Hi, we want a caged soccer drone in our school and club range: a flying ball that players knock about in a netted indoor arena, sold with its own two-stick radio. We sell it under our brand and a contract maker builds it, so motors, propellers and sticks should be common sizes that several firms sell. Plan on 10,000 sets a year and $65 a set ex works, without the battery.

The ball has to be 200 mm across, because that is the class, and under 250 g at take-off. Clubs already own the packs: 11.1 V, 650 mAh, 52 x 26 x 28 mm, 57 g, with an XT30 plug. One pack should last six minutes of play, at about 58 W on average. Full thrust should be at least four times the weight, or it feels slow. It must survive a fall from the 3 m ceiling onto a hard floor. The team colour has to light up so that it shows from every side, and the pilot picks it on the radio. Between sets, players swap the pack without tools. A broken propeller must come out without opening the cage.

The radio should fit a teenager's hands, so keep it within 170 x 120 x 60 mm over the sticks. It charges from USB-C. Players fly by hand, with no camera or height hold, so the throttle must stay where they leave it. Give them a separate arming control and a stop button that a thumb finds at once.

# The design

**What a match asks of the ball**

1. **Budgets.** The ball's pieces add up to an estimated 169 g, and the 57 g pack makes it 226 g. The pack holds 0.65 Ah x 11.1 V = 7.2 Wh. Using 80% of that over 0.1 h gives the 58 W.

2. **The fall sets the structure.** From 3 m the ball lands at 7.7 m/s. If cage and frame together give 15 mm (to be tested), the mean deceleration is 59 / (2 x 0.015) = about 2,000 m/s². Both act as springs, so the peak is about twice that. Pack, boards and centre plate weigh about 89 g, so they load the frame's centre with 356 N; the 178 N listed in the model is the mean. One propeller's full thrust is only 2.4 N.

**Four rotors inside 200 mm**

3. **71 mm propellers, motors 55.5 mm from the axis.** Neighbouring motors are 78.5 mm apart, which leaves 7.4 mm between discs. The tips reach 91.1 mm, about 7 mm inside the ball's outline, behind an open window. The largest circle in that window has a radius of about 28 mm, centred 14 mm above the tips, so another ball can bulge (28² - 14²) / 100 = 6 mm into it there. A 76 mm propeller with 5 mm between discs would reach (76.2 + 5) / 1.414 + 38.1 = 95.5 mm, only 3 mm inside the outline, and be hit.

4. **Bought 1404 outrunners, 4,600 rpm per volt, no gearing.** Hover takes about 3.4 mN m at 17,200 rpm. Full thrust takes about 15 mN m at 36,000 rpm. The motor gives 2.08 mN m/A, so 7 A steady gives 14.6 and the 12 A peak gives 25. Full speed therefore uses the whole steady rating. Each 1.5 mm shaft runs in two ball bearings. Thrust is 4 x 2.4 = 9.6 N against a weight of 2.2 N.

5. **Pack under the frame, boards above.** A pack on top of the boards would stand at blade height. Its corners would be 29 mm from the nearest motor axes, inside the 35.6 mm blade radius. Below, it lies between the arms on a rubber pad, held by a strap through two slots.

**A frame that survives the ceiling**

6. **Flat cross, 4 mm 7075-T6, arms 10 mm wide between plate and motors and 7.5 mm beyond.** Each arm carries 89 N of the centre's load to its fixing at 91.5 mm. At the end of the root fillet the moment is 89 x 68 = 6,050 N mm. The section modulus is 10 x 4² / 6 = 26.7 mm³, so the stress is 227 MPa against a yield of about 500. A 3 mm frame with 7.5 mm arms throughout would save 14 g, but even with its lighter plate it would see 85 x 68 / 11.25 = 514 MPa, and the arms would stay bent. Sag is below 89 x 70.5³ / (3 x 71,000 x 40) = 3.7 mm. Glass-filled nylon, about eight times softer, would sag more than 20 mm.

7. **Blanked aluminium, for cost.** Carbon laminate would save about 19 g of the frame's 44 g, but each plate has to be routed. At 10,000 a year one die blanks outline and windows. The strap slots, 2.5 mm wide, are too narrow to punch in 4 mm stock and are milled. The motor holes leave only 0.9 mm to the pad's edge, so the screw holes are drilled. The plates are then tumbled and anodised black.

**A cage that opens once and serves from its poles**

8. **Two domes, joined at the equator.** The joint clamps all four arm tips and holds the light strip. A joint through the poles would hold only two arms and need other fixings for the rest. Every window is cut along the pole axis with 0.6 degrees of draft, so the moulds open without slides.

9. **Natural PP, injection moulded.** It is tough and lets light through. Long ribs are 3.2 mm wide and 2.2 to 2.8 mm deep; twenty reach each band. Wedge tongues locate the domes, sixteen 1.4 x 8 mm tapping screws close the bands, and four M2 screws with lock nuts clamp the arms.

10. **83 mm openings at both poles.** A 71.1 mm propeller passes through the upper one, and its two screws are reached through the window above the motor. The pack passes through the lower one.

11. **Lights in the band.** Lamps on the arms would be hidden by motors and pack. A 5 mm strip with 33 lamps lies behind the bands, held in slotted tabs on both domes, and shines out through the wall. It covers 331 degrees; its lead takes the gap.

**Current, wires and knocks**

12. **Two boards on a 20 x 20 mm pattern.** The lower drives the motors; the upper carries processor, inertial sensor and receiver on silicone grommets. Full speed draws about 27 A, and the motor board cuts back at the plug's 30 A.

13. **In the ball, wires that may be pulled are held before their solder joints on the boards.** Phase wires are taped along the arms. One cable tie holds capacitor and battery wires to the motor board's tail. A six-way harness joins the boards, and the light lead runs under one arm to a keyed plug.

**A radio around two thumbs**

14. **Bought gimbals 84 mm apart, board between, cell behind.** The gimbals' terminal blocks leave 39.4 mm and the board takes 39, so a 30 mm wide cell has no place beside it. It lies in a bay under a screwed door.

15. **A throttle that stays.** The left gimbal has no throttle spring. A steel strip across its back presses on the cradle.

16. **ABS shells and keys, injection moulded.** USB socket and power slider sit across the seam, so their openings need no slides. Flanges keep the keys behind the face. The round stop key is central; arming has its own slide. Each gimbal's lead loops behind the board to a plug.

**Making**

- Moulded: domes (PP), shells, door, keys and power slider (ABS), lamp window (PC).
- Blanked, milled and drilled: frame. Die cut: battery pad.
- Etched and assembled: three FR4 boards.
- Bought: motors, propellers, gimbals, switches, connectors, light strip, radio cell, strap, fasteners.

**Assembly**

1. Screw motors to the frame from below. Fit stack screws, spacers, pad and strap.
2. Add the motor board and solder the phase wires from above. Add the flight board, nuts and harness, then tape the leads.
3. Press four nuts into the lower dome, lay in the strip, set in the frame and plug in the light.
4. Close the upper dome and drive the band and arm screws. Fit the propellers, then the pack.
5. Radio: window, keys and gimbals go into the front shell, then friction strip, board and leads. Close the rear shell, then fit cell and door.

**Service**

- The strap frees the pack, which slides toward the nose, then down and out. A propeller needs a hex key. A new motor has to be soldered, for which all twenty dome screws come out.

**Check against the brief**

- 200 mm across: met, 200 at the band and 181 over the poles.
- Under 250 g: open. The estimated 226 g leaves 24 g, under a tenth, so a ball with populated boards has to be weighed.
- Club pack and XT30: met. The pack is 58 mm across its corners and passes the 83 mm opening; the ball's lead ends in an XT30.
- Six minutes at 58 W: open. By the energy sum 58 W leaves a fifth of the charge. If that is what a ball with the 3 mm frame would take at 212 g, this one at 226 g takes 58 x (226/212)^1.5 = 64 W, which leaves only a tenth; to be tested in play. If it falls short, the 5 W light strip must be dimmed or the ball made lighter.
- Thrust four times weight: 4.3 by estimate; to be tested.
- 3 m fall: to be tested. The frame has a factor of 2.2 on yield under the centre's load alone, and about 1.5 with that of motors and arms, if cage and frame together give 15 mm. It sags some 5 mm less than a 3 mm frame would: at 12 mm in all the smaller factor would be 1.2, and at 10 mm the arms would be at the point of yielding. The motors lean in, which leaves an estimated 1 mm between blades and flight board. Another ball that hits a window hard may also reach a blade, since only about 1 mm is spare. Should the arms yield, they must be wider; should a blade be hit, that window needs another bar. The cage's ribs and lugs have still to be calculated.
- Colour chosen on the radio: met, by the right slide's two positions. Seen from every side: to be tested, first at the 29 degrees without strip.
- Pack without tools, propeller without opening the cage: met.
- Radio within 170 x 120 x 60: met, about 151 x 100 x 52.
- USB-C, arming slide: met. Stop key: fitted, 42 mm from either stick; whether a thumb finds it at once has to be tried with players, and if not, it must be larger. Throttle hold: friction to be tested.
- Common sizes: met for the 1404 motors. For the 71 mm propeller and the gimbal with its 34 mm screw square it isn't shown; a second maker of each has to be found before release. The boards are our own.
- 10,000 a year: served by moulding and blanking.
- $65: not costed. The blanked frame, slide-free domes and stock gimbals serve it, but the parts list has to be priced before release.
- Your brand: no mark is in the model yet; the raised panel on the radio can take one.

Trade-offs I accept: the frame is heavier than carbon. There is no main fuse, so pulling the XT30 is the only hard disconnect. The motors' steady rating holds only in their propellers' wash.

A finger fits through the windows, so the ball must be disarmed before handling. The flight board's program also stops the motors by itself, until they are armed anew, once the ball lies still or hangs in the net; how soon it can do so without cutting out in play has to be tested. A hand that reaches for a flying ball is still at risk. That stays open: the buyer has to say whether hands are kept out of the net during play; if not, the windows must be narrower than a finger, and both 83 mm pole openings need covers that come off by hand.

design.py (build123d, millimetres) builds the pieces and their assembly, and ends with product, the parts list, where each made piece names the folder of its shop programs. Its other words: bodies: what moves as one, the first standing still; joins: how the copies of a body hold; joints: a tree, each at 0 in the pose drawn; holds_by: the pair that keeps a setting, or hand, or load; cables: drawn only; order: each copy with the way it comes from, and how far; show: about six seconds of the product at work; yearly: how many are made in a year; spec: the ratings, loads, sizes and flows of such a product; drives: what moves each axis; balances: it walks, flies, swims or balances. Part 1 of 2:

FILE: design.py
"""Caged soccer drone of the 200 mm class, with its two-stick radio."""
import math
from functools import cache

from build123d import *


# ---- Cage. A dome's origin is the ball's centre; the arms lie along x and y.
BALL_R = 100
POLE_Z = 90.5  # flat of the pole ring above the equator
POLE_R, RING_R = 41.5, 45.5  # pole ring, inside and outside
INNER_R, INNER_RISE = 97.2, 0.6  # the ribs are deepest at the band
BAND_H = 4
RIB_W, BAR_W = 3.2, 2.3  # long ribs and cross bars, seen along the pole axis
RIB_DRAFT, RIB_EDGE, RIB_FOOT = 0.6, 0.7, 3
RAIL_X, CROSS_Y = 16.5, 76.6  # two rails beside each arm, and the bar between them
FORK = 49  # where the diagonal rib forks, in x and y
FORK_X, FORK_Y, KNEE_Y = 40, 59, 71.5
ARCH_R, ARCH_W = 61.6, 30  # underside of the cross bar
HEAD_Z = 68.8  # underside of the fork
NOTCH_X, NOTCH_W, NOTCH_D = 7, 4, 0.8  # in the pole ring
BAND_SCREW_R, BAND_SCREW_ANGLES = 98.1, (22.7, 38.8, 51.2, 67.3)
BAND_CLEAR, BAND_PILOT = 1.6, 1.1
TAB_R, TAB_W = 93.5, 5.5  # tabs that keep the light strip
SLOT_R, SLOT_W, SLOT_H = 94.6, 1.8, 2.7  # room for the strip with a lamp on it
TONGUE_ANGLE, TONGUE_R, TONGUE_L, TONGUE_T, TONGUE_H, TONGUE_LEAD, TONGUE_PLAY = 31, 97.3, 7, 1.3, 1.5, 0.55, 0.1  # they locate the domes on each other
LEAD_IN = 0.3
LUG_R, LUG_W, LUG_BOSS_D, LUG_BOSS_Z = 91.5, 12, 6.8, 6.1
LUG_HEAD_Z, LUG_NUT_Z = 4, 4.5  # seats of the arm screw and its nut
LUG_PLAY, NUT_POCKET = 0.4, 3.91  # the pocket grips an ISO 10511 M2 nut, 4 across flats

# ---- Frame
MOTOR_R = 55.5
FRAME_T, ARM_W, SPAR_W, PAD_D, PLATE_W = 4, 7.5, 10, 13, 42  # the arms are wider between plate and motors, where a fall bends them most
PLATE_CORNER, ARM_ROOT, PAD_BLEND = 3, 2.5, 6
TIP_R, TIP_CORNER = 94.4, 2.5
VENT_R, VENT_W, VENT_CORNER, CENTRE_HOLE = 16, 10, 3, 10  # they lighten the plate under the stack
M2_CLEAR, CLIP_RELIEF = 2.2, 4
MOTOR_PCD = 9  # four M2, the foot of a 1404 motor
STACK_PITCH, SINK_D, SUNK_HEAD = 20, 4.6, 4.48  # 20 x 20 flight stack, on ISO 10642 M2 screws
STRAP_SLOT_L, STRAP_SLOT_W = 17, 2.5
HEADING = 225  # the nose, between two arms

# ---- Motor 1404
FOOT_H, FOOT_D, LOBE_D = 2.5, 7.6, 3.8
TUBE_D, TUBE_H = 5.2, 8.8
SHAFT_D, SHAFT_TOP = 1.5, 17
BEARING_D, BEARING_H, BEARING_Z = 4, 2, (0.9, 6.8)  # 681X
CLIP_Z, CLIP_T, CLIP_D, GROOVE_D = 0.5, 0.3, 3, 1.1
STATOR_D, STATOR_H, STATOR_Z, TEETH, TOOTH_W = 14, 4, 4.6, 9, 1.2
COIL_FROM, COIL_TO, COIL_T = 3.5, 6, 0.9
MAGNETS, MAGNET_D, YOKE_BORE, YOKE_D = 12, 14.4, 15.8, 17.8
BELL_D, BELL_FOOT, BELL_EAVE, BELL_TOP, BELL_SEAT, BELL_VENTS = 19.2, 3.8, 10.1, 12.7, 12.4, 9
BELL_HUB = 3.1
LEAD_ROOT, LEAD_Z = 7.5, 1  # where the phase wires leave the stator
SLEEVE_FROM, SLEEVE_TO, SLEEVE_W, SLEEVE_H, SLEEVE_T = 5.4, 10, 4.8, 3.3, 0.3

# ---- Propeller, bought as size 2840; its chord lines have 55 of pitch, and it lifts 57 g at 17,200 rpm and 245 g at 36,000
PROP_R, BLADES = 35.55, 3
HUB_D, HUB_FOOT, HUB_H = 10.4, 9.4, 5.2
PROP_SCREW_PITCH, PROP_SCREW_LAG = 5, 15  # T-mount: 1.5 shaft, two M2
# radius, leading edge (y, z), trailing edge (y, z), thickness
BLADE = [(3.8, 2, 4.4, -2, 0.9, 1.4), (7, 2.8, 5, -3.2, 0.6, 1.2), (11, 3.8, 5.4, -4.8, 0.5, 1), (16, 4.3, 5.4, -5.4, 0.8, 0.85), (21, 4.1, 5.1, -5.2, 1.5, 0.7),
         (26, 3.3, 4.6, -4.4, 2, 0.6), (30, 2.2, 3.9, -3.6, 2.2, 0.5), (33, 0.9, 3.3, -3, 2.3, 0.4), (34.7, -0.3, 2.9, -2.6, 2.3, 0.35), (PROP_R - 0.1, -1.2, 2.6, -2.2, 2.4, 0.3)]
CAMBER = 0.05
ROTORS = {"front left": (270, 1, 30), "rear left": (0, -1, 5), "rear right": (90, 1, 318), "front right": (180, -1, 185)}  # arm, turning sense, first blade

# ---- Electronics and battery, with x toward the nose and y to the left
SPACER_FLATS, SPACER_H = 4, 4  # threaded, so that each stack screw is clamped to the frame
STACK_SCREW_L = 20  # two threads pass a lock nut that is 2.8 high, with the grommet not squeezed
ESC_L, ESC_W, ESC_T = 36, 42, 1.6
FC_L, FC_W, FC_T = 33, 31, 1.2
ESC_DIAGONAL, FC_DIAGONAL, BOARD_CORNER = 40, 36.6, 1.5  # across the cut corners
TAIL_X, TAIL_W, TAIL_WAIST = -27.5, 16.4, 13.4  # the motor board's tail, to which capacitor and battery lead are tied
GROMMET_D, GROMMET_NECK, GROMMET_BELOW, GROMMET_ABOVE = 4.5, 3, 4.5, 1.1
ESC_Z = FRAME_T / 2 + SPACER_H
FC_Z = ESC_Z + ESC_T + GROMMET_BELOW
PHASE_X, PHASE_Y, PHASE_WIRE = (1.2, 3.6, 6), 19.4, 1.2  # solder pads, all on top: six along each side
POWER_X, POWER_Y, POWER_WIRE = -19.4, 5.6, 2.2  # battery pads, 18 AWG
LIGHT_X, LIGHT_Y, THIN_WIRE = -14.4, (4, 5.8, 7.6), 0.6  # pads of the light strip's lead, under the flight board
CAP_D, CAP_L, CAP_X, CAP_PIN_X, CAP_PITCH, CAP_LEAD, CAP_SLEEVE, CAP_HOLE = 8, 12, -20.5, -17.5, 3.5, 0.6, 1.1, 0.8
CAP_Z = ESC_Z + ESC_T + CAP_D / 2
TIE_X, TIE_W, TIE_T = -24, 2.5, 0.8
FC_USB_MOUTH = -16.5  # service socket, on the right between two propellers
SH_L, SH_W, SH_H, SH_PLUG, SH_WAYS = 4.3, 8, 2.9, 2, 6  # JST SH, 1 mm pitch
ESC_SOCKET_X, FC_SOCKET_X = 17.4, 15.9  # their mouths
XT_W, XT_T, XT_L, XT_GRIP, XT_PITCH = 10.2, 5.2, 11, 7, 5  # XT30
XT_AT, BALANCE_AT = (-41, 5, -22), (-36, 18, -24)
PACK_L, PACK_W, PACK_H, PACK_X, PACK_SLIDE = 52, 26, 28, 1, 35  # it slides into the slackened strap from the nose
GRIP_L, GRIP_W, GRIP_T, GRIP_CORNER = 34, 24, 2, 2  # battery pad
GRIP_NOTCH, GRIP_MOUTH_R = 5, 0.5  # through its notches a key holds each stack screw while the lock nut turns
PACK_TOP = -FRAME_T / 2 - GRIP_T
STRAP_W, STRAP_T = 15, 1
BUCKLE_BAR, BUCKLE_SPAN = 2.4, 8
STRAP_Y = PACK_W / 2 + STRAP_T / 2
TAPE_FROM, OUTER_TAPE_FROM, TAPE_W, TAPE_T = 28, 66, 17, 0.4
STRIP_R, STRIP_T, STRIP_W, STRIP_START = 94.9, 0.5, 5, 29
LAMPS, LAMP_PITCH, LAMP_W, LAMP_H = 33, 1000 / 60, 2, 0.8
PICO_W, PICO_T, PICO_L, PICO_GRIP, PICO_DEPTH, PICO_PITCH = 6.6, 3.8, 9, 1.5, 3, 1.25  # PicoBlade pair in the light strip's lead
PICO_AT = (85, 21, -2)

# ---- Radio: x to the right, y up from the grips' tips
RADIO_AT = (135, -105, 0)
WALL, SHELL_DRAFT = 2, 1.5
INSIDE_R, STEP_R = WALL / 2, 0.6  # corners inside the shells: between walls, and at low steps
SIDE_R, SIDE_CENTRE = 174.5, (-99, 23)  # arc of a flank
TOP_R, TOP_CENTRE = 228, (0, -127)  # arc of the shoulders
BRIDGE_W, BRIDGE_FROM, BRIDGE_TO = 84, 18.5, 97
SCALLOP_FROM, SCALLOP_TO, SCALLOP_D = 15, 78, 0.9  # thumb-sized hollow along each flank
# height of cheeks and bridge, radii of flank, shoulder, bridge top and bridge bottom, bevel, inner line of a cheek
FRONT = (14, 11.5, 7.5, 4, 8, 3.5, 45, ((28.9, 106), (13.3, 77), (13.3, 38), (69.1, -3)))
REAR = (22, 16, 11, 8, 4, 3.5, 35, ((28.9, 106), (21, 91.3), (21, 32.3), (69.1, -3)))
FACE_Z, FIELD_Z, BACK_Z = FRONT[0], FRONT[1], REAR[1]
STICK_X, STICK_Y, STICK_Z, STICK_RANGE = 42, 60, 1.5, 25
WELL_D, WELL_MOUTH, WELL_DEPTH = 37, 44, 3
GIMBAL_D, GIMBAL_HOLES, GIMBAL_EAR_Z, GIMBAL_EAR_T, GIMBAL_TOP, GIMBAL_BACK = 36.6, 34, 4, 1.5, 9, -11
CRADLE_R, CRADLE_L, CRADLE_SLOT, CRADLE_FLOOR = 10.2, 22, (19, 9), -8.2
TROUGH_D, TROUGH_W, TROUGH_FOOT, TROUGH_Z = 33, 21, 17, 6  # the cradle lies sunk in the gimbal's face
TICK_L, TICK_W = 4, 0.4
FRICTION_SPAN, FRICTION_W, FRICTION_T, FRICTION_PRESS = 28, 5, 0.3, 0.2  # strip that holds the throttle where it is set
POT_W, POT_T = 11, 4
STICK_END_D, STICK_END_Z, STICK_END_L = 8, 18, 10
SHELL_SCREWS = [(s * x, y) for x, y in ((66, 13), (46, 87), (31, 33)) for s in (1, -1)]
BOARD_SCREWS = [(s * x, y) for x, y in ((16, 24.4), (14.5, 87.5)) for s in (1, -1)]
DOOR_SCREWS = [(6, 27), (0, 89)]  # one off centre, so that the door fits one way only
BOSS_D, PILOT_D, CLEAR_D, WELL_BOSS_D, HEAD_ROOM, SPIGOT, SCREW_SEAT = 4.4, 1.6, 2.3, 7.2, 4.4, 1, 3
RADIO_BOARD_W, RADIO_BOARD_FROM, RADIO_BOARD_TO, RADIO_BOARD_T, RADIO_BOARD_Z = 39, 21.2, 92, 1.6, 1.6
RADIO_BOARD_TOP = RADIO_BOARD_Z + RADIO_BOARD_T
KEY_PLAY, KEY_FLANGE, KEY_WALL = 0.2, 1, 1.1  # a key's flange lies 0.3 behind the face, so that no switch is held down
OVERRUN, LEVER_PLAY = 0.4, 0.2  # of a slot past each end of a switch's travel; of a key on its lever
ROUND_KEY_Y, ROUND_KEY_D, DISH_D = 60.4, 9.2, 13.6
WEDGE = ((1.4, 28.8), (20.5, 28.8), (10.9, 35.8), (1.4, 35.8))
WEDGE_SWITCH = (9.5, 32)
SLIDE_X, SLIDE_Y, SLIDE_W, SLIDE_L = 7.7, 45.6, 4.6, 7
LAMP_SLOTS, LAMP_SLOT_W = ((0, 82, 19.6), (5.5, 77.3, 6), (-5.5, 77.3, 6)), 2.6  # x, y, length
LAMP_Y = 79.6
BADGE = ((5.1, 86.5), (7.9, 98))  # raised panel at the top of the bridge
POWER_SWITCH, SLIDER_W, SLIDER_T, SLIDER_OUT = (8, 23.6), 6, 3.5, 1.8
USB_X, USB_W, USB_H, USB_L, USB_MOUTH = -7, 8.9, 3.2, 7.35, 19  # USB-C socket, GCT USB4105
USB_LEG_X, USB_LEGS, USB_SLOT, USB_PEG, USB_PEG_HOLE = 4.32, ((2.6, 1.4), (6.78, 1.7)), 0.6, (2.89, 6.28), 0.65  # from its mouth; a leg is (y, length of its slot)
USB_LIP_W, USB_LIP_Y = 12, 20.2  # the board reaches into the wall, under the front legs
GIMBAL_SOCKET = (12, 70)
GIMBAL_LEAD, GIMBAL_LOOP_R, GIMBAL_LEAD_Z = 1.8, 6.5, -2.5  # six wires leave each gimbal outside the board's edge and loop behind the board
CELL_PADS_Y, CELL_PITCH, CELL_HOLE, CELL_PORT, CELL_PORT_W, CELL_SOCKET = 77, 2, 0.8, (-10.5, 80.5), 7.5, (-3.5, 80.5)  # the cell plugs into a lead that lies in its bay
PH_W, PH_T, PH_L, PH_GRIP = 5.9, 4.5, 7, 3  # JST PH pair
CELL_L, CELL_W, CELL_T, CELL_Y = 41.5, 30, 6, 53  # 603040
BAY_W, BAY_L, BAY_Y, BAY_FLOOR, BAY_WALL = 32, 54, 58, 7.4, 1.6
DOOR_W, DOOR_L, DOOR_T = 37, 69, 1.6
SEAT_R, DOOR_BEVEL = BAY_WALL / 2, 0.6  # corner of the door's seat, and the bevel that clears it
NICK_W, NICK_D, NICK_H = 8, 0.9, 1.2  # in the seat below the door, for a fingernail; it also takes the vestige of the door's gate
BEEPER, SOUND_PORT, GRILLE_D, GRILLE_R = (8.7, 80.8), 5.4, 1.5, 2.7  # seen from the back
TACT_W, TACT_H, TACT_BODY, TACT_BUTTON, TACT_TRAVEL = 6, 5, 3.5, 3.5, 0.25
SWITCH_L, SWITCH_W, SWITCH_H, SWITCH_TRAVEL, SWITCH_PITCH, SWITCH_HOLE, LEVER = 8.5, 3.7, 3.5, 2, 2.5, 0.9, (2, 1.5)
LEVER_L = 4
KEY_Z = RADIO_BOARD_TOP + TACT_H
SLIDER_Y = POWER_SWITCH[1] - SWITCH_H / 2 - 0.1  # the slider's back, just off its switch

UP = (Align.CENTER, Align.CENTER, Align.MIN)
DOWN = (Align.CENTER, Align.CENTER, Align.MAX)


def slope(degrees):
    return math.tan(math.radians(degrees))


def level(z):
    return Plane.XY.offset(z)


def polar(r, degrees, z=0):
    return Vector(r, 0, z).rotate(Axis.Z, degrees)


def hang(sketch, depth, draft):
    """A body that reaches down from the sketch and narrows by the draft."""
    face = sketch.face()
    return [Solid.extrude_taper(face, Vector(0, 0, depth), draft).mirror(level(face.center().Z))]


def turned(points):
    """Body of revolution about z from (r, z) corners."""
    with BuildPart() as body:
        with BuildSketch(Plane.XZ):
            Polygon(*points, align=None)
        revolve(axis=Axis.Z)
    return body.part


def band_of(circles, grow=0):
    """Outline of a band drawn tight round circles (x, y, r), listed anticlockwise."""
    normals = []
    for a, b in zip(circles, circles[1:] + circles[:1]):
        run = Vector(b[0] - a[0], b[1] - a[1])
        normals.append(run.normalized().rotate(Axis.Z, -math.degrees(math.acos((a[2] - b[2]) / run.length))))
    on = lambda c, n: Vector(c[0], c[1]) + n * (c[2] + grow)
    edges = []
    for k, (a, b) in enumerate(zip(circles, circles[1:] + circles[:1])):
        edges.append(Edge.make_tangent_arc(on(a, normals[k - 1]), normals[k - 1].rotate(Axis.Z, 90), on(a, normals[k])))
        edges.append(Edge.make_line(on(a, normals[k]), on(b, normals[k])))
    return Face(Wire(edges))


# ======== Cage
def window(nodes):
    """The opening between ribs. A node is (x, y, width of the rib that follows, corner radius); the draft is made up for at each node's height."""
    flare = lambda z: (BALL_R - z) * slope(RIB_DRAFT)
    corners = []
    for a, b, c in zip(nodes[-1:] + nodes, nodes, nodes[1:] + nodes[:1]):
        n, m = (Vector(p[1] - q[1], q[0] - p[0]).normalized() for p, q in ((a, b), (b, c)))
        s, t = (p[2] / 2 - flare(math.sqrt(max(BALL_R**2 - b[0] ** 2 - b[1] ** 2, 0))) for p in (a, b))
        corners.append(Vector(b[0], b[1]) + Vector(s * m.Y - t * n.Y, t * n.X - s * m.X) / n.cross(m).Z)
    with BuildSketch(level(BALL_R)) as opening:
        Polygon(*corners, align=None)
        Circle(RING_R - flare(POLE_Z), mode=Mode.SUBTRACT)
        for point in [Vector(v) for v in opening.vertices()]:
            if radius := min(zip(corners, nodes), key=lambda pair: (pair[0] - point).length)[1][3]:
                fillet(opening.vertices().sort_by_distance(point)[0], radius)
    return hang(opening.sketch, BALL_R - BAND_H, RIB_DRAFT)


@cache
def windows():
    """The four kinds of opening; the first two lie over an arm."""
    cross, knee, fork, out = (RAIL_X, CROSS_Y), (FORK_X, KNEE_Y), (FORK, FORK), lambda p: (p[0] + 30, p[1] + 30)
    outlines = [
        [(-RAIL_X, 30, RIB_W, 3), (RAIL_X, 30, RIB_W, 3), (*cross, BAR_W, 3), (-RAIL_X, CROSS_Y, RIB_W, 3)],
        [(-RAIL_X, CROSS_Y, BAR_W, 6), (*cross, RIB_W, 6), (*out(cross), 0, 0), (-out(cross)[0], out(cross)[1], RIB_W, 0)],
        [(RAIL_X, 30, RIB_W, 2.5), (25, 25, RIB_W, 2.5), (*fork, BAR_W, 2.5), (FORK_X, FORK_Y, RIB_W, 5), (*knee, RIB_W, 5), (*out(knee), 0, 0), (*out(cross), RIB_W, 0), (*cross, RIB_W, 5)],
        [(*fork, RIB_W, 4), (*out(fork), 0, 0), (*out(knee), RIB_W, 0), (*knee, RIB_W, 3), (FORK_X, FORK_Y, BAR_W, 4)],
    ]
    return [window(nodes)[0] for nodes in outlines]


@cache
def lattice():
    """One eighth of a dome, between an arm and a diagonal."""
    with BuildPart() as eighth:
        with BuildSketch(Plane.XZ.rotated((0, 0, 45))):
            Circle(BALL_R)
            with Locations((0, INNER_RISE)):
                Circle(INNER_R, mode=Mode.SUBTRACT)
            Polygon((POLE_R + POLE_Z * slope(1), 0), (BALL_R + 1, 0), (BALL_R + 1, POLE_Z), (POLE_R, POLE_Z), align=None, mode=Mode.INTERSECT)
        revolve(axis=Axis.Z, revolution_arc=45)
        for opening in windows():
            add(opening, mode=Mode.SUBTRACT)
        inner = lambda e: e.center().X > 0.01 and e.center().Y - e.center().X > 0.01
        fillet(eighth.edges().filter_by(GeomType.LINE).filter_by_position(Axis.Z, BAND_H - 0.01, BAND_H + 0.01).filter_by(inner), RIB_FOOT)
        fillet([e for e in eighth.edges().filter_by(inner) if abs((e @ 0.5).length - BALL_R) < 0.01 and 1 < (e @ 0.5).Z < POLE_Z - 0.01], RIB_EDGE)
    return eighth.part


@cache
def arches():
    """What the core takes from under the cross bar and the fork, so that they are as slim as the ribs."""
    with BuildPart() as under:
        with BuildSketch(Plane.XZ.offset(-CROSS_Y)) as arch:
            Circle(ARCH_R)
            Polygon((-ARCH_W, 30), (ARCH_W, 30), (ARCH_W / 3, ARCH_R + 1), (-ARCH_W / 3, ARCH_R + 1), align=None, mode=Mode.INTERSECT)
            fillet(arch.vertices().group_by(Axis.Y)[-1], 8)
        extrude(amount=6, both=True)
        with BuildSketch(Plane.XZ.rotated((0, 0, -45)).offset(-FORK * math.sqrt(2) - 3)) as head:
            Polygon((-17, HEAD_Z - 10), (-2, HEAD_Z - 10), (-2, HEAD_Z), (-12, HEAD_Z - 0.6), align=None)
            fillet(head.vertices().sort_by(Axis.Y)[-2:], 4)
        extrude(amount=4, both=True)
    return under.part


def whole(eighth):
    quarter = eighth + eighth.mirror(Plane.YZ)
    return quarter.fuse(*[quarter.rotate(Axis.Z, a) for a in (90, 180, 270)]).clean()


BAND_ANGLES = [a + q for q in range(0, 360, 90) for a in BAND_SCREW_ANGLES]


def tongue(play=0):
    """A wedge on the inner half of the band's face; with play, the pocket that takes it."""
    with BuildPart() as key:
        for z, lead in ((0, 0), (TONGUE_H + 2 * play, TONGUE_LEAD)):
            with BuildSketch(level(z)):
                with Locations((TONGUE_R + TONGUE_T + play - lead, 0)):
                    Rectangle(TONGUE_T + 6 * play - 1.1 * lead, TONGUE_L + 2 * play - 2 * lead, align=(Align.MAX, Align.CENTER))
        loft()
    return key.part


@cache
def seats():
    """What is sunk into the band's face, each with a lead-in: room for the strip, the arms and the other dome's tongues."""
    inner, outer, side = SLOT_R, SLOT_R + SLOT_W, (ARM_W + LUG_PLAY) / 2
    with BuildPart() as arm:
        with BuildSketch(Plane.YZ.offset(LUG_R - 8)):
            flank = [(side + 2 * LEAD_IN, 0), (side, 2 * LEAD_IN), (side, FRAME_T / 2)]
            Polygon(*flank, *[(-y, z) for y, z in flank[::-1]], align=None)
        extrude(amount=inner + SLOT_W / 2 - LUG_R + 8)
    strip = turned([(inner - LEAD_IN, 0), (outer + LEAD_IN, 0), (outer, LEAD_IN), (outer, SLOT_H), (inner, SLOT_H), (inner, LEAD_IN)])
    return [strip, *[body.rotate(Axis.Z, a) for body in (arm.part, tongue(TONGUE_PLAY).rotate(Axis.Z, -TONGUE_ANGLE)) for a in range(0, 360, 90)]]


def pilot_mouths():
    r = BAND_PILOT / 2
    mouth = turned([(0, 0), (r + LEAD_IN, 0), (r, LEAD_IN), (0, LEAD_IN)])
    return [mouth.moved(Pos(polar(BAND_SCREW_R, a))) for a in BAND_ANGLES]


@cache
def dome():
    """What both domes share: ribs, band, tongues, strip tabs and the four lugs that clamp the arms."""
    ribs = whole(lattice() - arches())
    with BuildPart() as tab:
        with BuildSketch(Plane.YZ.offset(TAB_R)) as outline:
            Rectangle(TAB_W, BAND_H, align=(Align.CENTER, Align.MIN))
            fillet(outline.vertices().group_by(Axis.Y)[0], 1.5)
        extrude(amount=BAND_SCREW_R - TAB_R)
    with BuildPart() as lug:
        with BuildSketch():
            with Locations((LUG_R + 0.8, 0)):
                Rectangle(12, LUG_W)
            fillet(vertices().group_by(Axis.X)[0], 4)
        extrude(amount=BAND_H, taper=1)
        with Locations((LUG_R, 0, BAND_H)):
            Cylinder(LUG_BOSS_D / 2, LUG_BOSS_Z - BAND_H, align=UP)
        with Locations((LUG_R, 0)):
            Cylinder(M2_CLEAR / 2, 20, mode=Mode.SUBTRACT)
    with BuildPart() as half:
        add([tab.part.rotate(Axis.Z, a) for a in BAND_ANGLES] + [lug.part.rotate(Axis.Z, a) for a in range(0, 360, 90)])
        add(ribs)
        add(seats(), mode=Mode.SUBTRACT)
        with PolarLocations(0, 4, TONGUE_ANGLE):
            add(tongue().mirror(Plane.XY))
        with Locations(*[(s * NOTCH_X, 0, POLE_Z - NOTCH_D) for s in (1, -1)]):
            Box(NOTCH_W, 2 * RING_R + 4, 2, align=UP, mode=Mode.SUBTRACT)
    return half.part


def make_upper_dome():
    with BuildPart() as upper:
        add(dome())
        with BuildSketch():
            with Locations(*[polar(BAND_SCREW_R, a) for a in BAND_ANGLES]):
                Circle(BAND_CLEAR / 2)
        extrude(amount=BAND_H + 0.5, mode=Mode.SUBTRACT)
        with BuildSketch(level(LUG_HEAD_Z)):
            with PolarLocations(LUG_R, 4):
                Circle(2.1)  # head of an ISO 4762 M2
        extrude(amount=LUG_BOSS_Z - LUG_HEAD_Z, mode=Mode.SUBTRACT)
    return upper.part


def make_lower_dome():
    with BuildPart() as pocket:
        for z, flare in ((LUG_NUT_Z, 0), (LUG_BOSS_Z - LEAD_IN, 0), (LUG_BOSS_Z, 0.2)):
            with BuildSketch(level(z)):
                RegularPolygon(NUT_POCKET / 2 + flare, 6, major_radius=False)
        loft(ruled=True)
    with BuildPart() as lower:
        add(dome())
        with BuildSketch():
            with Locations(*[polar(BAND_SCREW_R, a) for a in BAND_ANGLES]):
                Circle(BAND_PILOT / 2)
        extrude(amount=BAND_H + 0.5, mode=Mode.SUBTRACT)
        add(pilot_mouths(), mode=Mode.SUBTRACT)
        with PolarLocations(LUG_R, 4):
            add(pocket.part, mode=Mode.SUBTRACT)
    return lower.part


# ======== Frame and battery
STACK_HOLES = [(s * STACK_PITCH / 2, t * STACK_PITCH / 2) for s, t in ((1, 1), (-1, 1), (-1, -1), (1, -1))]


def make_frame():
    with BuildPart() as frame:
        with BuildSketch() as outline:
            RectangleRounded(PLATE_W, PLATE_W, PLATE_CORNER)
            for angle in (0, 90):
                RectangleRounded(2 * TIP_R, ARM_W, TIP_CORNER, rotation=angle)
                Rectangle(2 * MOTOR_R, SPAR_W, rotation=angle)
            with PolarLocations(MOTOR_R, 4):
                Circle(PAD_D / 2)
            reach = lambda v: max(abs(v.X), abs(v.Y))
            flank = lambda v: any(abs(min(abs(v.X), abs(v.Y)) - w / 2) < 0.01 for w in (ARM_W, SPAR_W))
            fillet([v for v in outline.vertices() if flank(v) and abs(reach(v) - PLATE_W / 2) < 0.01], ARM_ROOT)
            fillet([v for v in outline.vertices() if flank(v) and abs(reach(v) - MOTOR_R) < PAD_D / 2], PAD_BLEND)
            with PolarLocations(MOTOR_R, 4):
                Circle(CLIP_RELIEF / 2, mode=Mode.SUBTRACT)
                with PolarLocations(MOTOR_PCD / 2, 4, 45):
                    Circle(M2_CLEAR / 2, mode=Mode.SUBTRACT)
            for radius in (LUG_R, STACK_PITCH / math.sqrt(2)):
                with PolarLocations(radius, 4):
                    Circle(M2_CLEAR / 2, mode=Mode.SUBTRACT)
            with PolarLocations(STRAP_Y, 2, HEADING + 90):
                SlotOverall(STRAP_SLOT_L, STRAP_SLOT_W, rotation=90, mode=Mode.SUBTRACT)
            with PolarLocations(VENT_R, 2, HEADING):
                RectangleRounded(VENT_W, VENT_W, VENT_CORNER, rotation=45, mode=Mode.SUBTRACT)
            Circle(CENTRE_HOLE / 2, mode=Mode.SUBTRACT)
        extrude(amount=FRAME_T)
        with Locations((0, 0, FRAME_T)), PolarLocations(STACK_PITCH / math.sqrt(2), 4):
            CounterSinkHole(M2_CLEAR / 2, SINK_D / 2, counter_sink_angle=90)  # the heads lie flush above the battery
    return frame.part


def make_battery_pad():
    with BuildPart() as pad:
        with BuildSketch() as outline:
            RectangleRounded(GRIP_L, GRIP_W, GRIP_CORNER)
            with GridLocations(STACK_PITCH, GRIP_W, 2, 2):
                RectangleRounded(GRIP_NOTCH, GRIP_W - STACK_PITCH + GRIP_NOTCH, GRIP_CORNER, mode=Mode.SUBTRACT)
            fillet([v for v in outline.vertices() if abs(v.Y) > GRIP_W / 2 - 0.01 and abs(v.X) < GRIP_L / 2 - GRIP_CORNER - 0.01], GRIP_MOUTH_R)
        extrude(amount=GRIP_T)
    return pad.part


def make_battery():
    with BuildPart() as pack:
        Box(PACK_L, PACK_W, PACK_H, align=DOWN)
        fillet(pack.edges(), 1)
        with BuildSketch(Plane.YZ.offset(PACK_L / 2)):
            with Locations((0, -PACK_H / 2)):
                RectangleRounded(PACK_W - 7, PACK_H - 7, 5.5)  # the shrink sleeve ends round a foam pad
        extrude(amount=-0.4, mode=Mode.SUBTRACT)
    return pack.part


BUCKLE_Y = PACK_W / 2 + STRAP_T + BUCKLE_BAR / 2
BUCKLE_Z = PACK_TOP - PACK_H - STRAP_T - BUCKLE_BAR / 2 + 0.5  # its lower bar


def make_strap():
    side, top, bottom, eye = PACK_W / 2, FRAME_T / 2, PACK_TOP - PACK_H, BUCKLE_BAR / 2
    with BuildPart() as strap:
        with BuildSketch(Plane.YZ):
            with Locations((0, (top + bottom) / 2)):
                RectangleRounded(PACK_W + 2 * STRAP_T, top - bottom + 2 * STRAP_T, 1.2)
            with Locations((BUCKLE_Y, BUCKLE_Z), (BUCKLE_Y, BUCKLE_Z + BUCKLE_SPAN)):
                Circle(eye + STRAP_T + 0.1)
            low = BUCKLE_Z - eye - STRAP_T - 0.1
            Polygon((BUCKLE_Y, low), (BUCKLE_Y, bottom - 0.5), (-side + 2, bottom - 0.5), (-side + 2, bottom - 2 * STRAP_T), align=None)  # the hook end, folded back
            Polygon((side + 0.5, BUCKLE_Z + BUCKLE_SPAN), (BUCKLE_Y + eye + STRAP_T, BUCKLE_Z + BUCKLE_SPAN + 0.5), (side + 2 * STRAP_T, BUCKLE_Z + BUCKLE_SPAN + 7),
                    (side + 2 * STRAP_T, PACK_TOP - 5), (side + 0.5, PACK_TOP - 5), align=None)  # the sewn end
            with Locations((0, (top + bottom) / 2)):
                RectangleRounded(PACK_W, top - bottom, 0.2, mode=Mode.SUBTRACT)
            with Locations((BUCKLE_Y, BUCKLE_Z), (BUCKLE_Y, BUCKLE_Z + BUCKLE_SPAN)):
                Circle(eye, mode=Mode.SUBTRACT)
            with Locations((STRAP_Y, BUCKLE_Z + BUCKLE_SPAN / 2)):
                Rectangle(STRAP_T + 0.2, BUCKLE_SPAN - 4, mode=Mode.SUBTRACT)  # the buckle bridges the two ends
        extrude(amount=STRAP_W / 2, both=True)
    return strap.part


def make_buckle():
    with BuildPart() as buckle:
        with Locations((0, 0, 0), (0, 0, BUCKLE_SPAN)):
            Cylinder(BUCKLE_BAR / 2, STRAP_W + 3, rotation=(0, 90, 0))
        with Locations(*[(s * (STRAP_W / 2 + 1.8), 0, BUCKLE_SPAN / 2) for s in (1, -1)]):
            cheeks = Box(3, 4, BUCKLE_SPAN + 5, mode=Mode.PRIVATE)
        add([cheek.fillet(1.2, cheek.edges()) for cheek in cheeks.solids()])
    return buckle.part


# ======== Motor, bought as one unit; the foot stands on z = 0 and the wires leave toward -x
def make_motor_base():
    with BuildPart() as base:
        with BuildSketch() as foot:
            Circle(FOOT_D / 2)
            for angle in (45, -45):
                SlotCenterToCenter(MOTOR_PCD, LOBE_D, rotation=angle)
            fillet([v for v in foot.vertices() if abs(Vector(v).length - FOOT_D / 2) < 0.01], 0.8)
            with PolarLocations(MOTOR_PCD / 2, 4, 45):
                Circle(1, mode=Mode.SUBTRACT)
        extrude(amount=FOOT_H)
        Cylinder(TUBE_D / 2, TUBE_H, align=UP)
        low, high, seat = BEARING_Z[0] + BEARING_H, BEARING_Z[1], BEARING_D / 2
        add(turned([(0, 0), (seat, 0), (seat, low), (seat - 0.3, low), (seat - 0.3, high), (seat, high), (seat, TUBE_H), (0, TUBE_H)]), mode=Mode.SUBTRACT)
    return base.part


def make_motor_bearing():
    with BuildPart() as bearing:
        Cylinder(BEARING_D / 2, BEARING_H, align=UP)
        Cylinder(SHAFT_D / 2 + 0.01, BEARING_H, align=UP, mode=Mode.SUBTRACT)
        with BuildSketch(level(0), level(BEARING_H)):
            Circle(1.65)
            Circle(1.1, mode=Mode.SUBTRACT)  # the shields lie below the rings
        extrude(amount=0.15, both=True, mode=Mode.SUBTRACT)
    return bearing.part


def make_motor_stator():
    with BuildPart() as stator:
        with BuildSketch(level(STATOR_Z)):
            Circle(STATOR_D / 2)
            Circle(STATOR_D / 2 - 0.6, mode=Mode.SUBTRACT)
            with PolarLocations(STATOR_D / 2, TEETH, 180 / TEETH):
                Rectangle(2, 1, mode=Mode.SUBTRACT)
            Circle(COIL_FROM - 0.1)
            with PolarLocations(4.9, TEETH):
                Rectangle(3.6, TOOTH_W)
            Circle(TUBE_D / 2, mode=Mode.SUBTRACT)
        extrude(amount=STATOR_H)
    return stator.part


def make_motor_windings():
    with BuildPart() as coil:
        for x, width in ((COIL_FROM, 2.3), (COIL_TO, 3.6)):
            with BuildSketch(Plane.YZ.offset(x)):
                with Locations((0, STATOR_Z + STATOR_H / 2)):
                    RectangleRounded(width, STATOR_H + 2 * COIL_T, COIL_T)
        loft(ruled=True)
        with Locations((0, 0, STATOR_Z)):
            Box(STATOR_D, TOOTH_W, STATOR_H, align=UP, mode=Mode.SUBTRACT)
    with BuildPart() as windings:
        with PolarLocations(0, TEETH):
            add(coil.part)
        with BuildSketch(level(FOOT_H + 0.5)):
            Circle(5.2)
            Circle(4, mode=Mode.SUBTRACT)  # the links between the coils
        extrude(amount=1)
        with Locations((-LEAD_ROOT, 0, SLEEVE_T)):
            Box(2.9, 3.2, SLEEVE_H - 2 * SLEEVE_T, align=(Align.MIN, Align.CENTER, Align.MIN))  # ends of the three phases
        with Locations((-4.9, 0, FOOT_H + 0.5)):
            Box(0.6, 3.2, 0.6)
    return windings.part


def make_motor_sleeve():
    with BuildPart() as sleeve:
        with BuildSketch(Plane.YZ.offset(-SLEEVE_TO)):
            with Locations((0, SLEEVE_H / 2)):
                RectangleRounded(SLEEVE_W, SLEEVE_H, 0.8)
                RectangleRounded(SLEEVE_W - 2 * SLEEVE_T, SLEEVE_H - 2 * SLEEVE_T, 0.8 - SLEEVE_T, mode=Mode.SUBTRACT)
        extrude(amount=SLEEVE_TO - SLEEVE_FROM)
    return sleeve.part


def make_motor_magnets():
    """Twelve magnets in their steel flux ring."""
    with BuildPart() as ring:
        with BuildSketch(level(STATOR_Z - 0.3)):
            Circle(YOKE_BORE / 2)
            Circle(MAGNET_D / 2, mode=Mode.SUBTRACT)
            with PolarLocations(MAGNET_D / 2, MAGNETS):
                Rectangle(4, 0.7, mode=Mode.SUBTRACT)
        extrude(amount=STATOR_H + 0.6)
        with BuildSketch(level(STATOR_Z - 0.6)):
            Circle(YOKE_D / 2)
            Circle(YOKE_BORE / 2 - 0.05, mode=Mode.SUBTRACT)
        extrude(amount=STATOR_H + 1.2)
    return ring.part


def make_motor_bell():
    r, ceiling = BELL_D / 2, BELL_TOP - BELL_HUB
    with BuildPart() as bell:
        with BuildSketch(Plane.XZ) as section:
            with BuildLine():
                Polyline((r - 0.4, BELL_EAVE), (BELL_SEAT / 2 + 0.8, BELL_TOP - 0.4), (BELL_SEAT / 2 - 1, BELL_TOP), (SHAFT_D / 2, BELL_TOP), (SHAFT_D / 2, TUBE_H + 0.05), (1.1, TUBE_H + 0.05),
                         (1.1, ceiling), (3.8, ceiling), (4.6, BELL_TOP - 1.2), (6.4, BELL_TOP - 1.4), (YOKE_D / 2 - 0.6, STATOR_Z + STATOR_H + 0.6),
                         (YOKE_D / 2, STATOR_Z + STATOR_H + 0.6), (YOKE_D / 2, BELL_FOOT), (r, BELL_FOOT))
                TangentArc((r, BELL_FOOT), (r - 0.4, BELL_EAVE), tangent=(0, 1))
            make_face()
            fillet(section.vertices().sort_by_distance((BELL_SEAT / 2 + 0.8, BELL_TOP - 0.4))[0], 2)
        revolve(axis=Axis.Z)
        with BuildSketch(level(BELL_EAVE - 0.1)):
            with PolarLocations(6.9, BELL_VENTS):
                RectangleRounded(3.2, 3.6, 1.2)
        extrude(amount=4, mode=Mode.SUBTRACT)
        with PolarLocations(PROP_SCREW_PITCH / 2, 2):
            Cylinder(1, BELL_TOP, align=UP, mode=Mode.SUBTRACT)
    return bell.part


def make_motor_shaft():
    r, groove = SHAFT_D / 2, GROOVE_D / 2
    return turned([(0, 0.1), (r, 0.1), (r, CLIP_Z), (groove, CLIP_Z), (groove, CLIP_Z + CLIP_T), (r, CLIP_Z + CLIP_T), (r, SHAFT_TOP - 0.3), (r - 0.3, SHAFT_TOP), (0, SHAFT_TOP)])


def make_motor_clip():
    with BuildPart() as clip:
        with BuildSketch(level(CLIP_Z)):
            Circle(CLIP_D / 2)
            Circle(GROOVE_D / 2, mode=Mode.SUBTRACT)
            Rectangle(CLIP_D, GROOVE_D - 0.2, align=(Align.MIN, Align.CENTER), mode=Mode.SUBTRACT)
        extrude(amount=CLIP_T)
    return clip.part


# ======== Propellers
def camber(row, f):
    """Point on a blade's mean line; f is 0 at the leading edge and 1 at the trailing edge."""
    x, y0, z0, y1, z1, _ = row
    return Vector(x, y0 + (y1 - y0) * f, z0 + (z1 - z0) * f + 4 * CAMBER * (y0 - y1) * f * (1 - f))


@cache
def propeller():
    """Turns anticlockwise, seen from above."""
    sections = []
    for row in BLADE:
        steps = [k / 8 for k in range(9)]
        half = [1.3 * row[5] * t * (1 - t * t) for t in steps]  # a round nose and a sharp trailing edge
        sections.append(Wire([Edge.make_spline([camber(row, t * t) + Vector(0, 0, way * h) for t, h in zip(steps, half)][::way], parameters=steps) for way in (1, -1)]))
    with BuildPart() as prop:
        Cone(HUB_FOOT / 2, HUB_D / 2, HUB_H, align=UP, rotation=(0, 0, 60))
        with PolarLocations(0, BLADES):
            add(Solid.make_loft(sections))
        Cylinder(SHAFT_D / 2, HUB_H, align=UP, mode=Mode.SUBTRACT)
        with PolarLocations(PROP_SCREW_PITCH / 2, 2, -PROP_SCREW_LAG):
            Cylinder(M2_CLEAR / 2, HUB_H, align=UP, mode=Mode.SUBTRACT)
    return prop.part


def make_propeller_ccw():
    return propeller()


def make_propeller_cw():
    with BuildPart() as prop:
        add(propeller())
        mirror(about=Plane.XZ, mode=Mode.REPLACE)
    return prop.part


# ======== Flight stack and wiring
def usb_holes():
    """For the four legs and two pegs of a USB socket whose mouth is at the origin."""
    with BuildSketch() as holes:
        for side in (1, -1):
            for y, length in USB_LEGS:
                with Locations((side * USB_LEG_X, y)):
                    SlotOverall(length, USB_SLOT, rotation=90)
            with Locations((side * USB_PEG[0], USB_PEG[1])):
                Circle(USB_PEG_HOLE / 2)
    return holes.sketch


def make_motor_board():
    corner = ESC_DIAGONAL / math.sqrt(2)
    side = [(ESC_L / 2, corner - ESC_L / 2), (corner - ESC_W / 2, ESC_W / 2), (ESC_W / 2 - corner, ESC_W / 2), (TAIL_W / 2 - corner, TAIL_W / 2), (TAIL_X, TAIL_W / 2)]
    with BuildPart() as board:
        with BuildSketch() as outline:
            Polygon(*side, *[(x, -y) for x, y in side[::-1]], align=None)
            fillet(outline.vertices(), BOARD_CORNER)
            with Locations(*[(TIE_X, s * TAIL_W / 2) for s in (1, -1)]):
                RectangleRounded(TIE_W + 1, TAIL_W - TAIL_WAIST, 0.5, mode=Mode.SUBTRACT)
        extrude(amount=ESC_T)
        with Locations(*STACK_HOLES):
            Cylinder(M2_CLEAR / 2, ESC_T, align=UP, mode=Mode.SUBTRACT)
        with Locations(*[(CAP_PIN_X, s * CAP_PITCH / 2) for s in (1, -1)]):
            Cylinder(CAP_HOLE / 2, ESC_T, align=UP, mode=Mode.SUBTRACT)
    return board.part


def make_flight_board():
    with BuildPart() as board:
        with BuildSketch() as outline:
            Rectangle(FC_L, FC_W)
            Rectangle(FC_DIAGONAL, FC_DIAGONAL, rotation=45, mode=Mode.INTERSECT)
            fillet(outline.vertices(), BOARD_CORNER)
            with Locations(*STACK_HOLES):
                Circle(GROMMET_NECK / 2, mode=Mode.SUBTRACT)
            with Locations((0, FC_USB_MOUTH)):
                add(usb_holes(), mode=Mode.SUBTRACT)
        extrude(amount=FC_T)
    return board.part


def make_spacer():
    with BuildPart() as spacer:
        with BuildSketch():
            RegularPolygon(SPACER_FLATS / 2, 6, major_radius=False)
            Circle(1, mode=Mode.SUBTRACT)
        extrude(amount=SPACER_H)
    return spacer.part


def make_grommet():
    r, neck, top = GROMMET_D / 2, GROMMET_NECK / 2, GROMMET_BELOW + FC_T
    return turned([(1.02, 0), (r - 0.3, 0), (r, 0.3), (r, GROMMET_BELOW), (neck, GROMMET_BELOW), (neck, top), (r, top), (r, top + GROMMET_ABOVE - 0.5), (r - 0.4, top + GROMMET_ABOVE), (1.02, top + GROMMET_ABOVE)])


def make_capacitor():
    """Lies along -x from its seal; the sleeved leads are bent down into the motor board."""
    reach, drop = CAP_PIN_X - CAP_X, CAP_Z - ESC_Z + 0.5
    with BuildPart() as cap:
        Cylinder(CAP_D / 2, CAP_L, rotation=(0, -90, 0), align=UP)
        fillet(cap.edges().filter_by(GeomType.CIRCLE), 0.6)
        with Locations(Location((-1.8, 0, 0), (0, 90, 0))):
            Torus(CAP_D / 2 + 0.2, 0.55, mode=Mode.SUBTRACT)
        for y in (CAP_PITCH / 2, -CAP_PITCH / 2):
            with BuildLine() as lead:
                FilletPolyline((-0.5, y, 0), (reach, y, 0), (reach, y, 0.2 - CAP_D / 2), radius=1.2)
            with BuildSketch(Plane((-0.5, y, 0), z_dir=(1, 0, 0))):
                Circle(CAP_SLEEVE / 2)
            sweep(path=lead.wire())
            with Locations((reach, y, -drop)):
                Cylinder(CAP_LEAD / 2, drop - CAP_D / 2 + 0.5, align=UP)
    return cap.part


POWER_Z = ESC_Z + ESC_T + POWER_WIRE / 2


def make_cable_tie():
    """Straps the capacitor and both battery wires down on the motor board's tail."""
    waist, wire = TAIL_WAIST / 2, POWER_WIRE / 2 + 0.05
    bundle = [(0, CAP_Z, CAP_D / 2), (-POWER_Y, POWER_Z, wire), (-waist, ESC_Z, 0.01), (waist, ESC_Z, 0.01), (POWER_Y, POWER_Z, wire)]
    with BuildPart() as tie:
        with BuildSketch(Plane.YZ):
            add(band_of(bundle, TIE_T))
            with Locations((0, ESC_Z - 0.2)):
                RectangleRounded(4, 3.4, 0.5, align=(Align.CENTER, Align.MAX))
            add(band_of(bundle), mode=Mode.SUBTRACT)
        extrude(amount=TIE_W / 2, both=True)
    return tie.part


def wrap(start, phases):
    """Tape round an arm, over the light strip's lead below it and the phase wires, if any, on top."""
    y, z, wire, thin = (SPAR_W if phases else ARM_W) / 2, FRAME_T / 2, PHASE_WIRE / 2 + 0.1, THIN_WIRE / 2 + 0.1
    above = [(s * (PHASE_WIRE + 0.1), z + wire, wire) for s in (1, -1) if phases]
    held = [(y, -z, 0.01), (y, z, 0.01), *above, (-y, z, 0.01), (-y, -z, 0.01), (-THIN_WIRE - 0.1, -z - thin, thin), (THIN_WIRE + 0.1, -z - thin, thin)]
    with BuildPart() as tape:
        with BuildSketch(Plane.YZ.offset(start)):
            add(band_of(held, TAPE_T))
            Polygon((y, -z), (y, z), *[(s * 2.1, z + 2 * wire - 0.05) for s in (1, -1) if phases], (-y, z), (-y, -z), (-1.1, -z - 2 * thin + 0.05), (1.1, -z - 2 * thin + 0.05), align=None, mode=Mode.SUBTRACT)
        extrude(amount=TAPE_W)
    return tape.part


def make_arm_tape():
    return wrap(TAPE_FROM, True)


def make_outer_tape():
    return wrap(OUTER_TAPE_FROM, False)


def make_light_strip():
    step = math.degrees(LAMP_PITCH / (STRIP_R + STRIP_T / 2))
    with BuildPart() as strip:
        with BuildSketch(Plane.XZ.rotated((0, 0, STRIP_START))):
            with Locations((STRIP_R, 0)):
                Rectangle(STRIP_T, STRIP_W, align=(Align.MIN, Align.CENTER))
        revolve(axis=Axis.Z, revolution_arc=LAMPS * step)
        with PolarLocations(STRIP_R + STRIP_T + LAMP_H, LAMPS, STRIP_START + step / 2, LAMPS * step):
            Box(LAMP_H + 0.2, LAMP_W, LAMP_W, align=(Align.MAX, Align.CENTER, Align.CENTER))
    return strip.part


def pico_nose(grow):
    """Section of the light plug's nose; a rib on one side keys it."""
    with BuildSketch(Plane.XZ) as section:
        Rectangle(PICO_W - 2.2 + 2 * grow, PICO_T - 1.6 + 2 * grow)
        with Locations((0, PICO_T / 2 - 0.8)):
            Rectangle(1 + 2 * grow, 0.8 + 2 * grow)
    return section.sketch


def make_light_socket():
    """Its mouth is at y = 0 and faces +y."""
    with BuildPart() as socket:
        Box(PICO_W, PICO_L, PICO_T, align=(Align.CENTER, Align.MAX, Align.CENTER))
        extrude(pico_nose(0), amount=PICO_DEPTH + 0.1, mode=Mode.SUBTRACT)
    return socket.part


def make_light_plug():
    with BuildPart() as plug:
        Box(PICO_W - 1, PICO_GRIP, PICO_T - 0.6, align=(Align.CENTER, Align.MIN, Align.CENTER))
        extrude(pico_nose(0.01), amount=PICO_DEPTH)
    return plug.part


def make_signal_socket():
    """Stands on z = 0 with its mouth at x = 0, facing +x."""
    with BuildPart() as socket:
        Box(SH_L, SH_W, SH_H, align=(Align.MAX, Align.CENTER, Align.MIN))
        with Locations((0, 0, SH_H / 2)):
            Box(6, SH_W - 1.4, SH_H - 1, mode=Mode.SUBTRACT)
    return socket.part


def make_signal_plug():
    with BuildPart() as plug:
        with Locations((0, 0, SH_H / 2)):
            Box(2.9, SH_W - 1.38, SH_H - 0.98, align=(Align.MAX, Align.CENTER, Align.CENTER))
            Box(SH_PLUG, SH_W - 1, SH_H - 0.3, align=(Align.MIN, Align.CENTER, Align.CENTER))
    return plug.part


def keyed(grow):
    """Section of an XT30: one end is bevelled, so that it mates one way only."""
    with BuildSketch() as section:
        Rectangle(XT_T + 2 * grow, XT_W + 2 * grow)
        chamfer(section.vertices().group_by(Axis.Y)[0], 1.4 + 0.6 * grow)
    return section.sketch


def make_power_plug():
    with BuildPart() as plug:
        extrude(keyed(0), amount=XT_L)
        extrude(keyed(-0.7), amount=5.5, mode=Mode.SUBTRACT)
    return plug.part


def make_battery_socket():
    with BuildPart() as socket:
        extrude(keyed(0), amount=-XT_GRIP)
        extrude(keyed(-0.69), amount=5.4)
    return socket.part


def make_balance_plug():
    with BuildPart() as plug:
        Box(7.5, 10.7, 4.1, align=(Align.MAX, Align.CENTER, Align.CENTER))
        Box(0.8, 12.3, 4.1, align=(Align.MAX, Align.CENTER, Align.CENTER))
        with Locations(*[(-7.5, 2.5 * k - 3.75, 0) for k in range(4)]):
            Box(4, 1.1, 1.1, mode=Mode.SUBTRACT)
    return plug.part


# ======== Radio shells
def disc(centre, radius, height, edge, lean=SHELL_DRAFT):
    """A drafted round slab with a rounded rim: the flanks and shoulders are parts of such rims."""
    with BuildPart() as slab:
        with BuildSketch(Plane.XZ.rotated((0, 0, 225))) as section:
            Polygon((0, 0), (radius, 0), (radius - height * slope(lean), height), (0, height), align=None)
            if edge:
                fillet(section.vertices().group_by(Axis.Y)[-1].sort_by(Axis.X)[-1], edge)
        revolve(axis=Axis.Z)
    return slab.part.moved(Pos(*centre))

@cache
def radio_body(sizes, wall=0):
    """Outside of a half shell, or with a wall the room in it: two cheeks and the bridge between them."""
    high, low, flank, shoulder, crown, sill, bevel, line = sizes
    with BuildPart() as scallop:
        with BuildSketch(level(high + 1)):
            with Locations((70, (SCALLOP_FROM + SCALLOP_TO) / 2)):
                Rectangle(30, SCALLOP_TO - SCALLOP_FROM + 1.5 * wall + 1)
        add(hang(scallop.pending_faces.pop(), high + 2, SHELL_DRAFT))
        add(disc(SIDE_CENTRE, SIDE_R - SCALLOP_D - wall, high + 1, 0, 120 / high), mode=Mode.SUBTRACT)
    with BuildPart() as cheek:
        with BuildSketch() as plan:
            Polygon(*line, (90, line[-1][1]), (90, line[0][1]), align=None)
            if wall:
                offset(amount=-wall, kind=Kind.INTERSECTION)
            fillet(plan.vertices().sort_by(Axis.X)[:2], 7 - wall)
        extrude(amount=low - 0.4 * wall, taper=SHELL_DRAFT)
        extrude(cheek.faces().sort_by(Axis.Z)[-1], amount=high - low + (-0.6 * wall if wall else 0.3), taper=bevel)
        if wall:  # both edges of the bevel, along the inner line
            fillet([e for rim in cheek.edges().filter_by(Plane.XY).group_by(Axis.Z)[1:] for e in rim if e.center().X < 80 and e.center().Y < line[0][1] - 5], INSIDE_R)
        add(disc(SIDE_CENTRE, SIDE_R - wall, high - wall, flank - wall), mode=Mode.INTERSECT)
        add(disc(TOP_CENTRE, TOP_R - wall, high + 0.2 - wall, shoulder - wall), mode=Mode.INTERSECT)
        split(bisect_by=Plane((0, wall, 0), x_dir=(1, 0, 0), z_dir=(0, 1, -slope(0.6))))
        add(scallop.part, mode=Mode.SUBTRACT)
        if wall:  # the rim of the hollow, then the corners in the grip's tip and in the shoulder
            fillet(cheek.edges(Select.NEW).filter_by(lambda e: e.center().Z > 1 and not e.is_interior), STEP_R)
            from_seam = cheek.edges().filter_by(lambda e: e.center().Z > 1 and min(v.Z for v in e.vertices()) < 0.01)
            fillet([from_seam.sort_by_distance(corner)[0] for corner in ((90, 0), (90, line[0][1]))], INSIDE_R)
    with BuildPart() as body:
        with BuildSketch(Plane.YZ) as section:
            lean = (low - wall) * slope(SHELL_DRAFT)
            Polygon((BRIDGE_FROM + wall, 0), (BRIDGE_TO - wall, 0), (BRIDGE_TO - wall - lean, low - wall), (BRIDGE_FROM + wall + lean, low - wall), align=None)
            fillet(section.vertices().sort_by_distance((BRIDGE_TO, low))[0], crown - wall)
            fillet(section.vertices().sort_by_distance((BRIDGE_FROM, low))[0], sill - wall)
        extrude(amount=BRIDGE_W / 2 + wall, both=True)
        with BuildSketch():  # the bridge's top corners end inside the cheeks
            with Locations(*[(s * (line[0][0] + 2 + wall + 10), BRIDGE_TO - 7) for s in (1, -1)]):
                Rectangle(20, 20)
        extrude(amount=high, mode=Mode.SUBTRACT)
        add([cheek.part, cheek.part.mirror(Plane.YZ)])
    return body.part


def post(x, y, z, d, height=26, draft=0.6):
    """A drafted boss or core pin with its small end at z; it grows upward, or downward for a negative height."""
    r = d / 2
    return turned([(0, z), (r, z), (r + abs(height) * slope(draft), z + height), (0, z + height)]).moved(Pos(x, y))


def pilot(x, y, z, depth):
    """Hole for a tapping screw, with a lead-in at its mouth z."""
    r, way = PILOT_D / 2, math.copysign(1, depth)
    return turned([(0, z), (r + 0.3, z), (r + 0.03, z + 0.3 * way), (r - 0.05, z + depth), (0, z + depth)]).moved(Pos(x, y))


def wedge(side, grow):
    with BuildSketch() as outline:
        Polygon(*[(side * x, y) for x, y in WEDGE[::side]], align=None)
        fillet(outline.vertices(), 1)
        if grow:
            offset(amount=grow)
    return outline.sketch


def ports(side):
    """Openings in the seam for the power slider and the USB socket."""
    with BuildPart() as holes:
        with BuildSketch(Plane.XZ.offset(-BRIDGE_FROM - WALL / 2)):
            with Locations((side * POWER_SWITCH[0], side * (RADIO_BOARD_Z - SWITCH_W / 2))):
                Rectangle(SLIDER_W + SWITCH_TRAVEL + 2 * OVERRUN, SLIDER_T + 2 * KEY_PLAY)
            with Locations((side * USB_X, side * (RADIO_BOARD_Z - USB_H / 2))):
                RectangleRounded(USB_W + 2 * KEY_PLAY, USB_H + 2 * KEY_PLAY, 1.4)
        extrude(amount=WALL / 2 + 0.3, both=True)
    return holes.part


def lip_room():
    """Relief in the front shell's wall for the lip of the board."""
    with BuildPart() as relief:
        with BuildSketch():
            with Locations((USB_X, USB_LIP_Y - 0.3)):
                Rectangle(USB_LIP_W + 3, WALL, align=(Align.CENTER, Align.MIN))
        extrude(amount=RADIO_BOARD_TOP + 0.3, taper=SHELL_DRAFT)
    return relief.part


GIMBAL_SCREWS = [(s * STICK_X + a * GIMBAL_HOLES / 2, STICK_Y + b * GIMBAL_HOLES / 2) for s in (1, -1) for a in (1, -1) for b in (1, -1)]
GIMBAL_SEAT = STICK_Z + GIMBAL_EAR_Z + GIMBAL_EAR_T


@cache
def front_openings():
    """All that is sunk into the face or goes through it."""
    under = FIELD_Z - WALL
    with BuildPart() as cuts:
        with Locations((STICK_X, STICK_Y), (-STICK_X, STICK_Y)):
            add(turned([(0, under), (WELL_D / 2, under), (WELL_D / 2 + 0.05, FACE_Z - WELL_DEPTH), (WELL_MOUTH / 2, FACE_Z), (WELL_MOUTH / 2 + 1, FACE_Z + 1), (0, FACE_Z + 1)]))
        with Locations((0, ROUND_KEY_Y)):
            hole = ROUND_KEY_D / 2 + KEY_PLAY
            add(turned([(0, under), (hole, under), (hole, FIELD_Z - 0.8), (DISH_D / 2, FIELD_Z), (DISH_D / 2, FIELD_Z + 0.1), (0, FIELD_Z + 0.1)]))
        with BuildSketch(level(under)):
            add([wedge(1, KEY_PLAY), wedge(-1, KEY_PLAY)])
            with Locations((SLIDE_X, SLIDE_Y), (-SLIDE_X, SLIDE_Y)):
                RectangleRounded(SLIDE_W + 2 * KEY_PLAY, SLIDE_L + SWITCH_TRAVEL + 2 * OVERRUN, 1.4)
            for x, y, length in LAMP_SLOTS:
                with Locations((x, y)):
                    SlotOverall(length, LAMP_SLOT_W)
        extrude(amount=WALL + 0.1)
    return cuts.part


def make_front_shell():
    outside = radio_body(FRONT)
    with BuildPart() as badge:
        with BuildSketch():
            Polygon(*BADGE, *[(-x, y) for x, y in BADGE[::-1]], align=None)
            fillet(vertices().group_by(Axis.Y)[0], 1)
        extrude(amount=FACE_Z, taper=0.6)
        add(outside.moved(Pos(0, -0.1, 0.5)), mode=Mode.INTERSECT)
    with BuildPart() as room:
        add(radio_body(FRONT, WALL))
        with Locations((STICK_X, STICK_Y), (-STICK_X, STICK_Y)):
            low = FIELD_Z - WALL
            add(turned([(0, low), (WELL_D / 2 + 1.6, low), (WELL_MOUTH / 2 + 1.6, FACE_Z - 1), (0, FACE_Z - 1)]), mode=Mode.SUBTRACT)
        add([post(x, y, 0, BOSS_D) for x, y in SHELL_SCREWS] + [post(x, y, RADIO_BOARD_TOP, BOSS_D) for x, y in BOARD_SCREWS]
            + [post(x, y, GIMBAL_SEAT, BOSS_D) for x, y in GIMBAL_SCREWS], mode=Mode.SUBTRACT)
    with BuildPart() as shell:
        add([outside, badge.part])
        add(room.part, mode=Mode.SUBTRACT)
        with Locations(*SHELL_SCREWS):
            Cylinder(BOSS_D / 2, SPIGOT, align=DOWN)
        add([pilot(x, y, -SPIGOT, 11.5) for x, y in SHELL_SCREWS] + [pilot(x, y, RADIO_BOARD_TOP, 5.5) for x, y in BOARD_SCREWS]
            + [pilot(x, y, GIMBAL_SEAT, 5) for x, y in GIMBAL_SCREWS], mode=Mode.SUBTRACT)
        add(front_openings(), mode=Mode.SUBTRACT)
        add([ports(1), lip_room()], mode=Mode.SUBTRACT)
    return shell.part


def tray(width, length, floor, radius, edge):
    """A drafted pocket in the back, centred on the cell's bay, with a rounded floor."""
    with BuildSketch(level(BACK_Z + 0.1)) as mouth:
        with Locations((0, BAY_Y)):
            RectangleRounded(width, length, radius)
    with BuildPart() as pocket:
        add(hang(mouth.sketch, BACK_Z + 0.1 - floor, 1))
        fillet(pocket.edges().group_by(Axis.Z)[0], edge)
    return pocket.part


@cache
def rear_openings():
    """Cell bay with its ports, door seat with its nick, and screw wells."""
    with BuildPart() as nick:
        with BuildSketch(level(BACK_Z - NICK_H)):
            with Locations((0, BAY_Y - DOOR_L / 2 - NICK_D)):
                RectangleRounded(NICK_W, 3, 1, align=(Align.CENTER, Align.MIN))
        extrude(amount=NICK_H + 0.1, taper=-3)
        fillet(nick.edges().group_by(Axis.Z)[0], 0.3)
    with BuildPart() as cuts:
        add([tray(BAY_W, BAY_L, BAY_FLOOR, 1.5, INSIDE_R), tray(DOOR_W + 0.5, DOOR_L + 0.5, BACK_Z - DOOR_T, 3.2, SEAT_R), nick.part])
        with Locations((*CELL_PORT, BAY_FLOOR)):
            Box(CELL_PORT_W, CELL_PORT_W - 1, BAY_WALL, align=DOWN)
        with Locations((*BEEPER, BAY_FLOOR)):
            Cylinder(SOUND_PORT / 2, BAY_WALL, align=DOWN)
        add([post(x, y, SCREW_SEAT, HEAD_ROOM) for x, y in SHELL_SCREWS] + [pilot(x, y, BACK_Z - DOOR_T, -5.5) for x, y in DOOR_SCREWS])
    return cuts.part


def make_rear_shell():
    # Its z points away from the pilot
    ledge = BACK_Z - DOOR_T - BAY_WALL
    with BuildPart() as bay:
        add([tray(BAY_W + 2 * BAY_WALL, BAY_L + 2 * BAY_WALL, BAY_FLOOR - BAY_WALL, 1.5 + BAY_WALL, INSIDE_R + BAY_WALL),
             tray(DOOR_W + 0.5 + 2 * BAY_WALL, DOOR_L + 0.5 + 2 * BAY_WALL, ledge, 3.2 + BAY_WALL, SEAT_R + BAY_WALL)])
        fillet(bay.edges(Select.NEW).filter_by_position(Axis.Z, ledge - 0.01, ledge + 0.01), INSIDE_R)
    with BuildPart() as room:
        add(radio_body(REAR, WALL))
        add(bay.part, mode=Mode.SUBTRACT)
        fillet(room.edges(Select.NEW), STEP_R)
        add([post(x, y, 0, WELL_BOSS_D) for x, y in SHELL_SCREWS] + [post(x, y, BAY_FLOOR, BOSS_D + 1) for x, y in DOOR_SCREWS], mode=Mode.SUBTRACT)
    with BuildPart() as shell:
        add(radio_body(REAR))
        add(room.part, mode=Mode.SUBTRACT)
        add(rear_openings(), mode=Mode.SUBTRACT)
        with Locations(*SHELL_SCREWS):
            Cylinder(BOSS_D / 2 + 0.15, SPIGOT, align=UP, mode=Mode.SUBTRACT)
            Cylinder(CLEAR_D / 2, SCREW_SEAT, align=UP, mode=Mode.SUBTRACT)
        add(ports(-1), mode=Mode.SUBTRACT)
    return shell.part
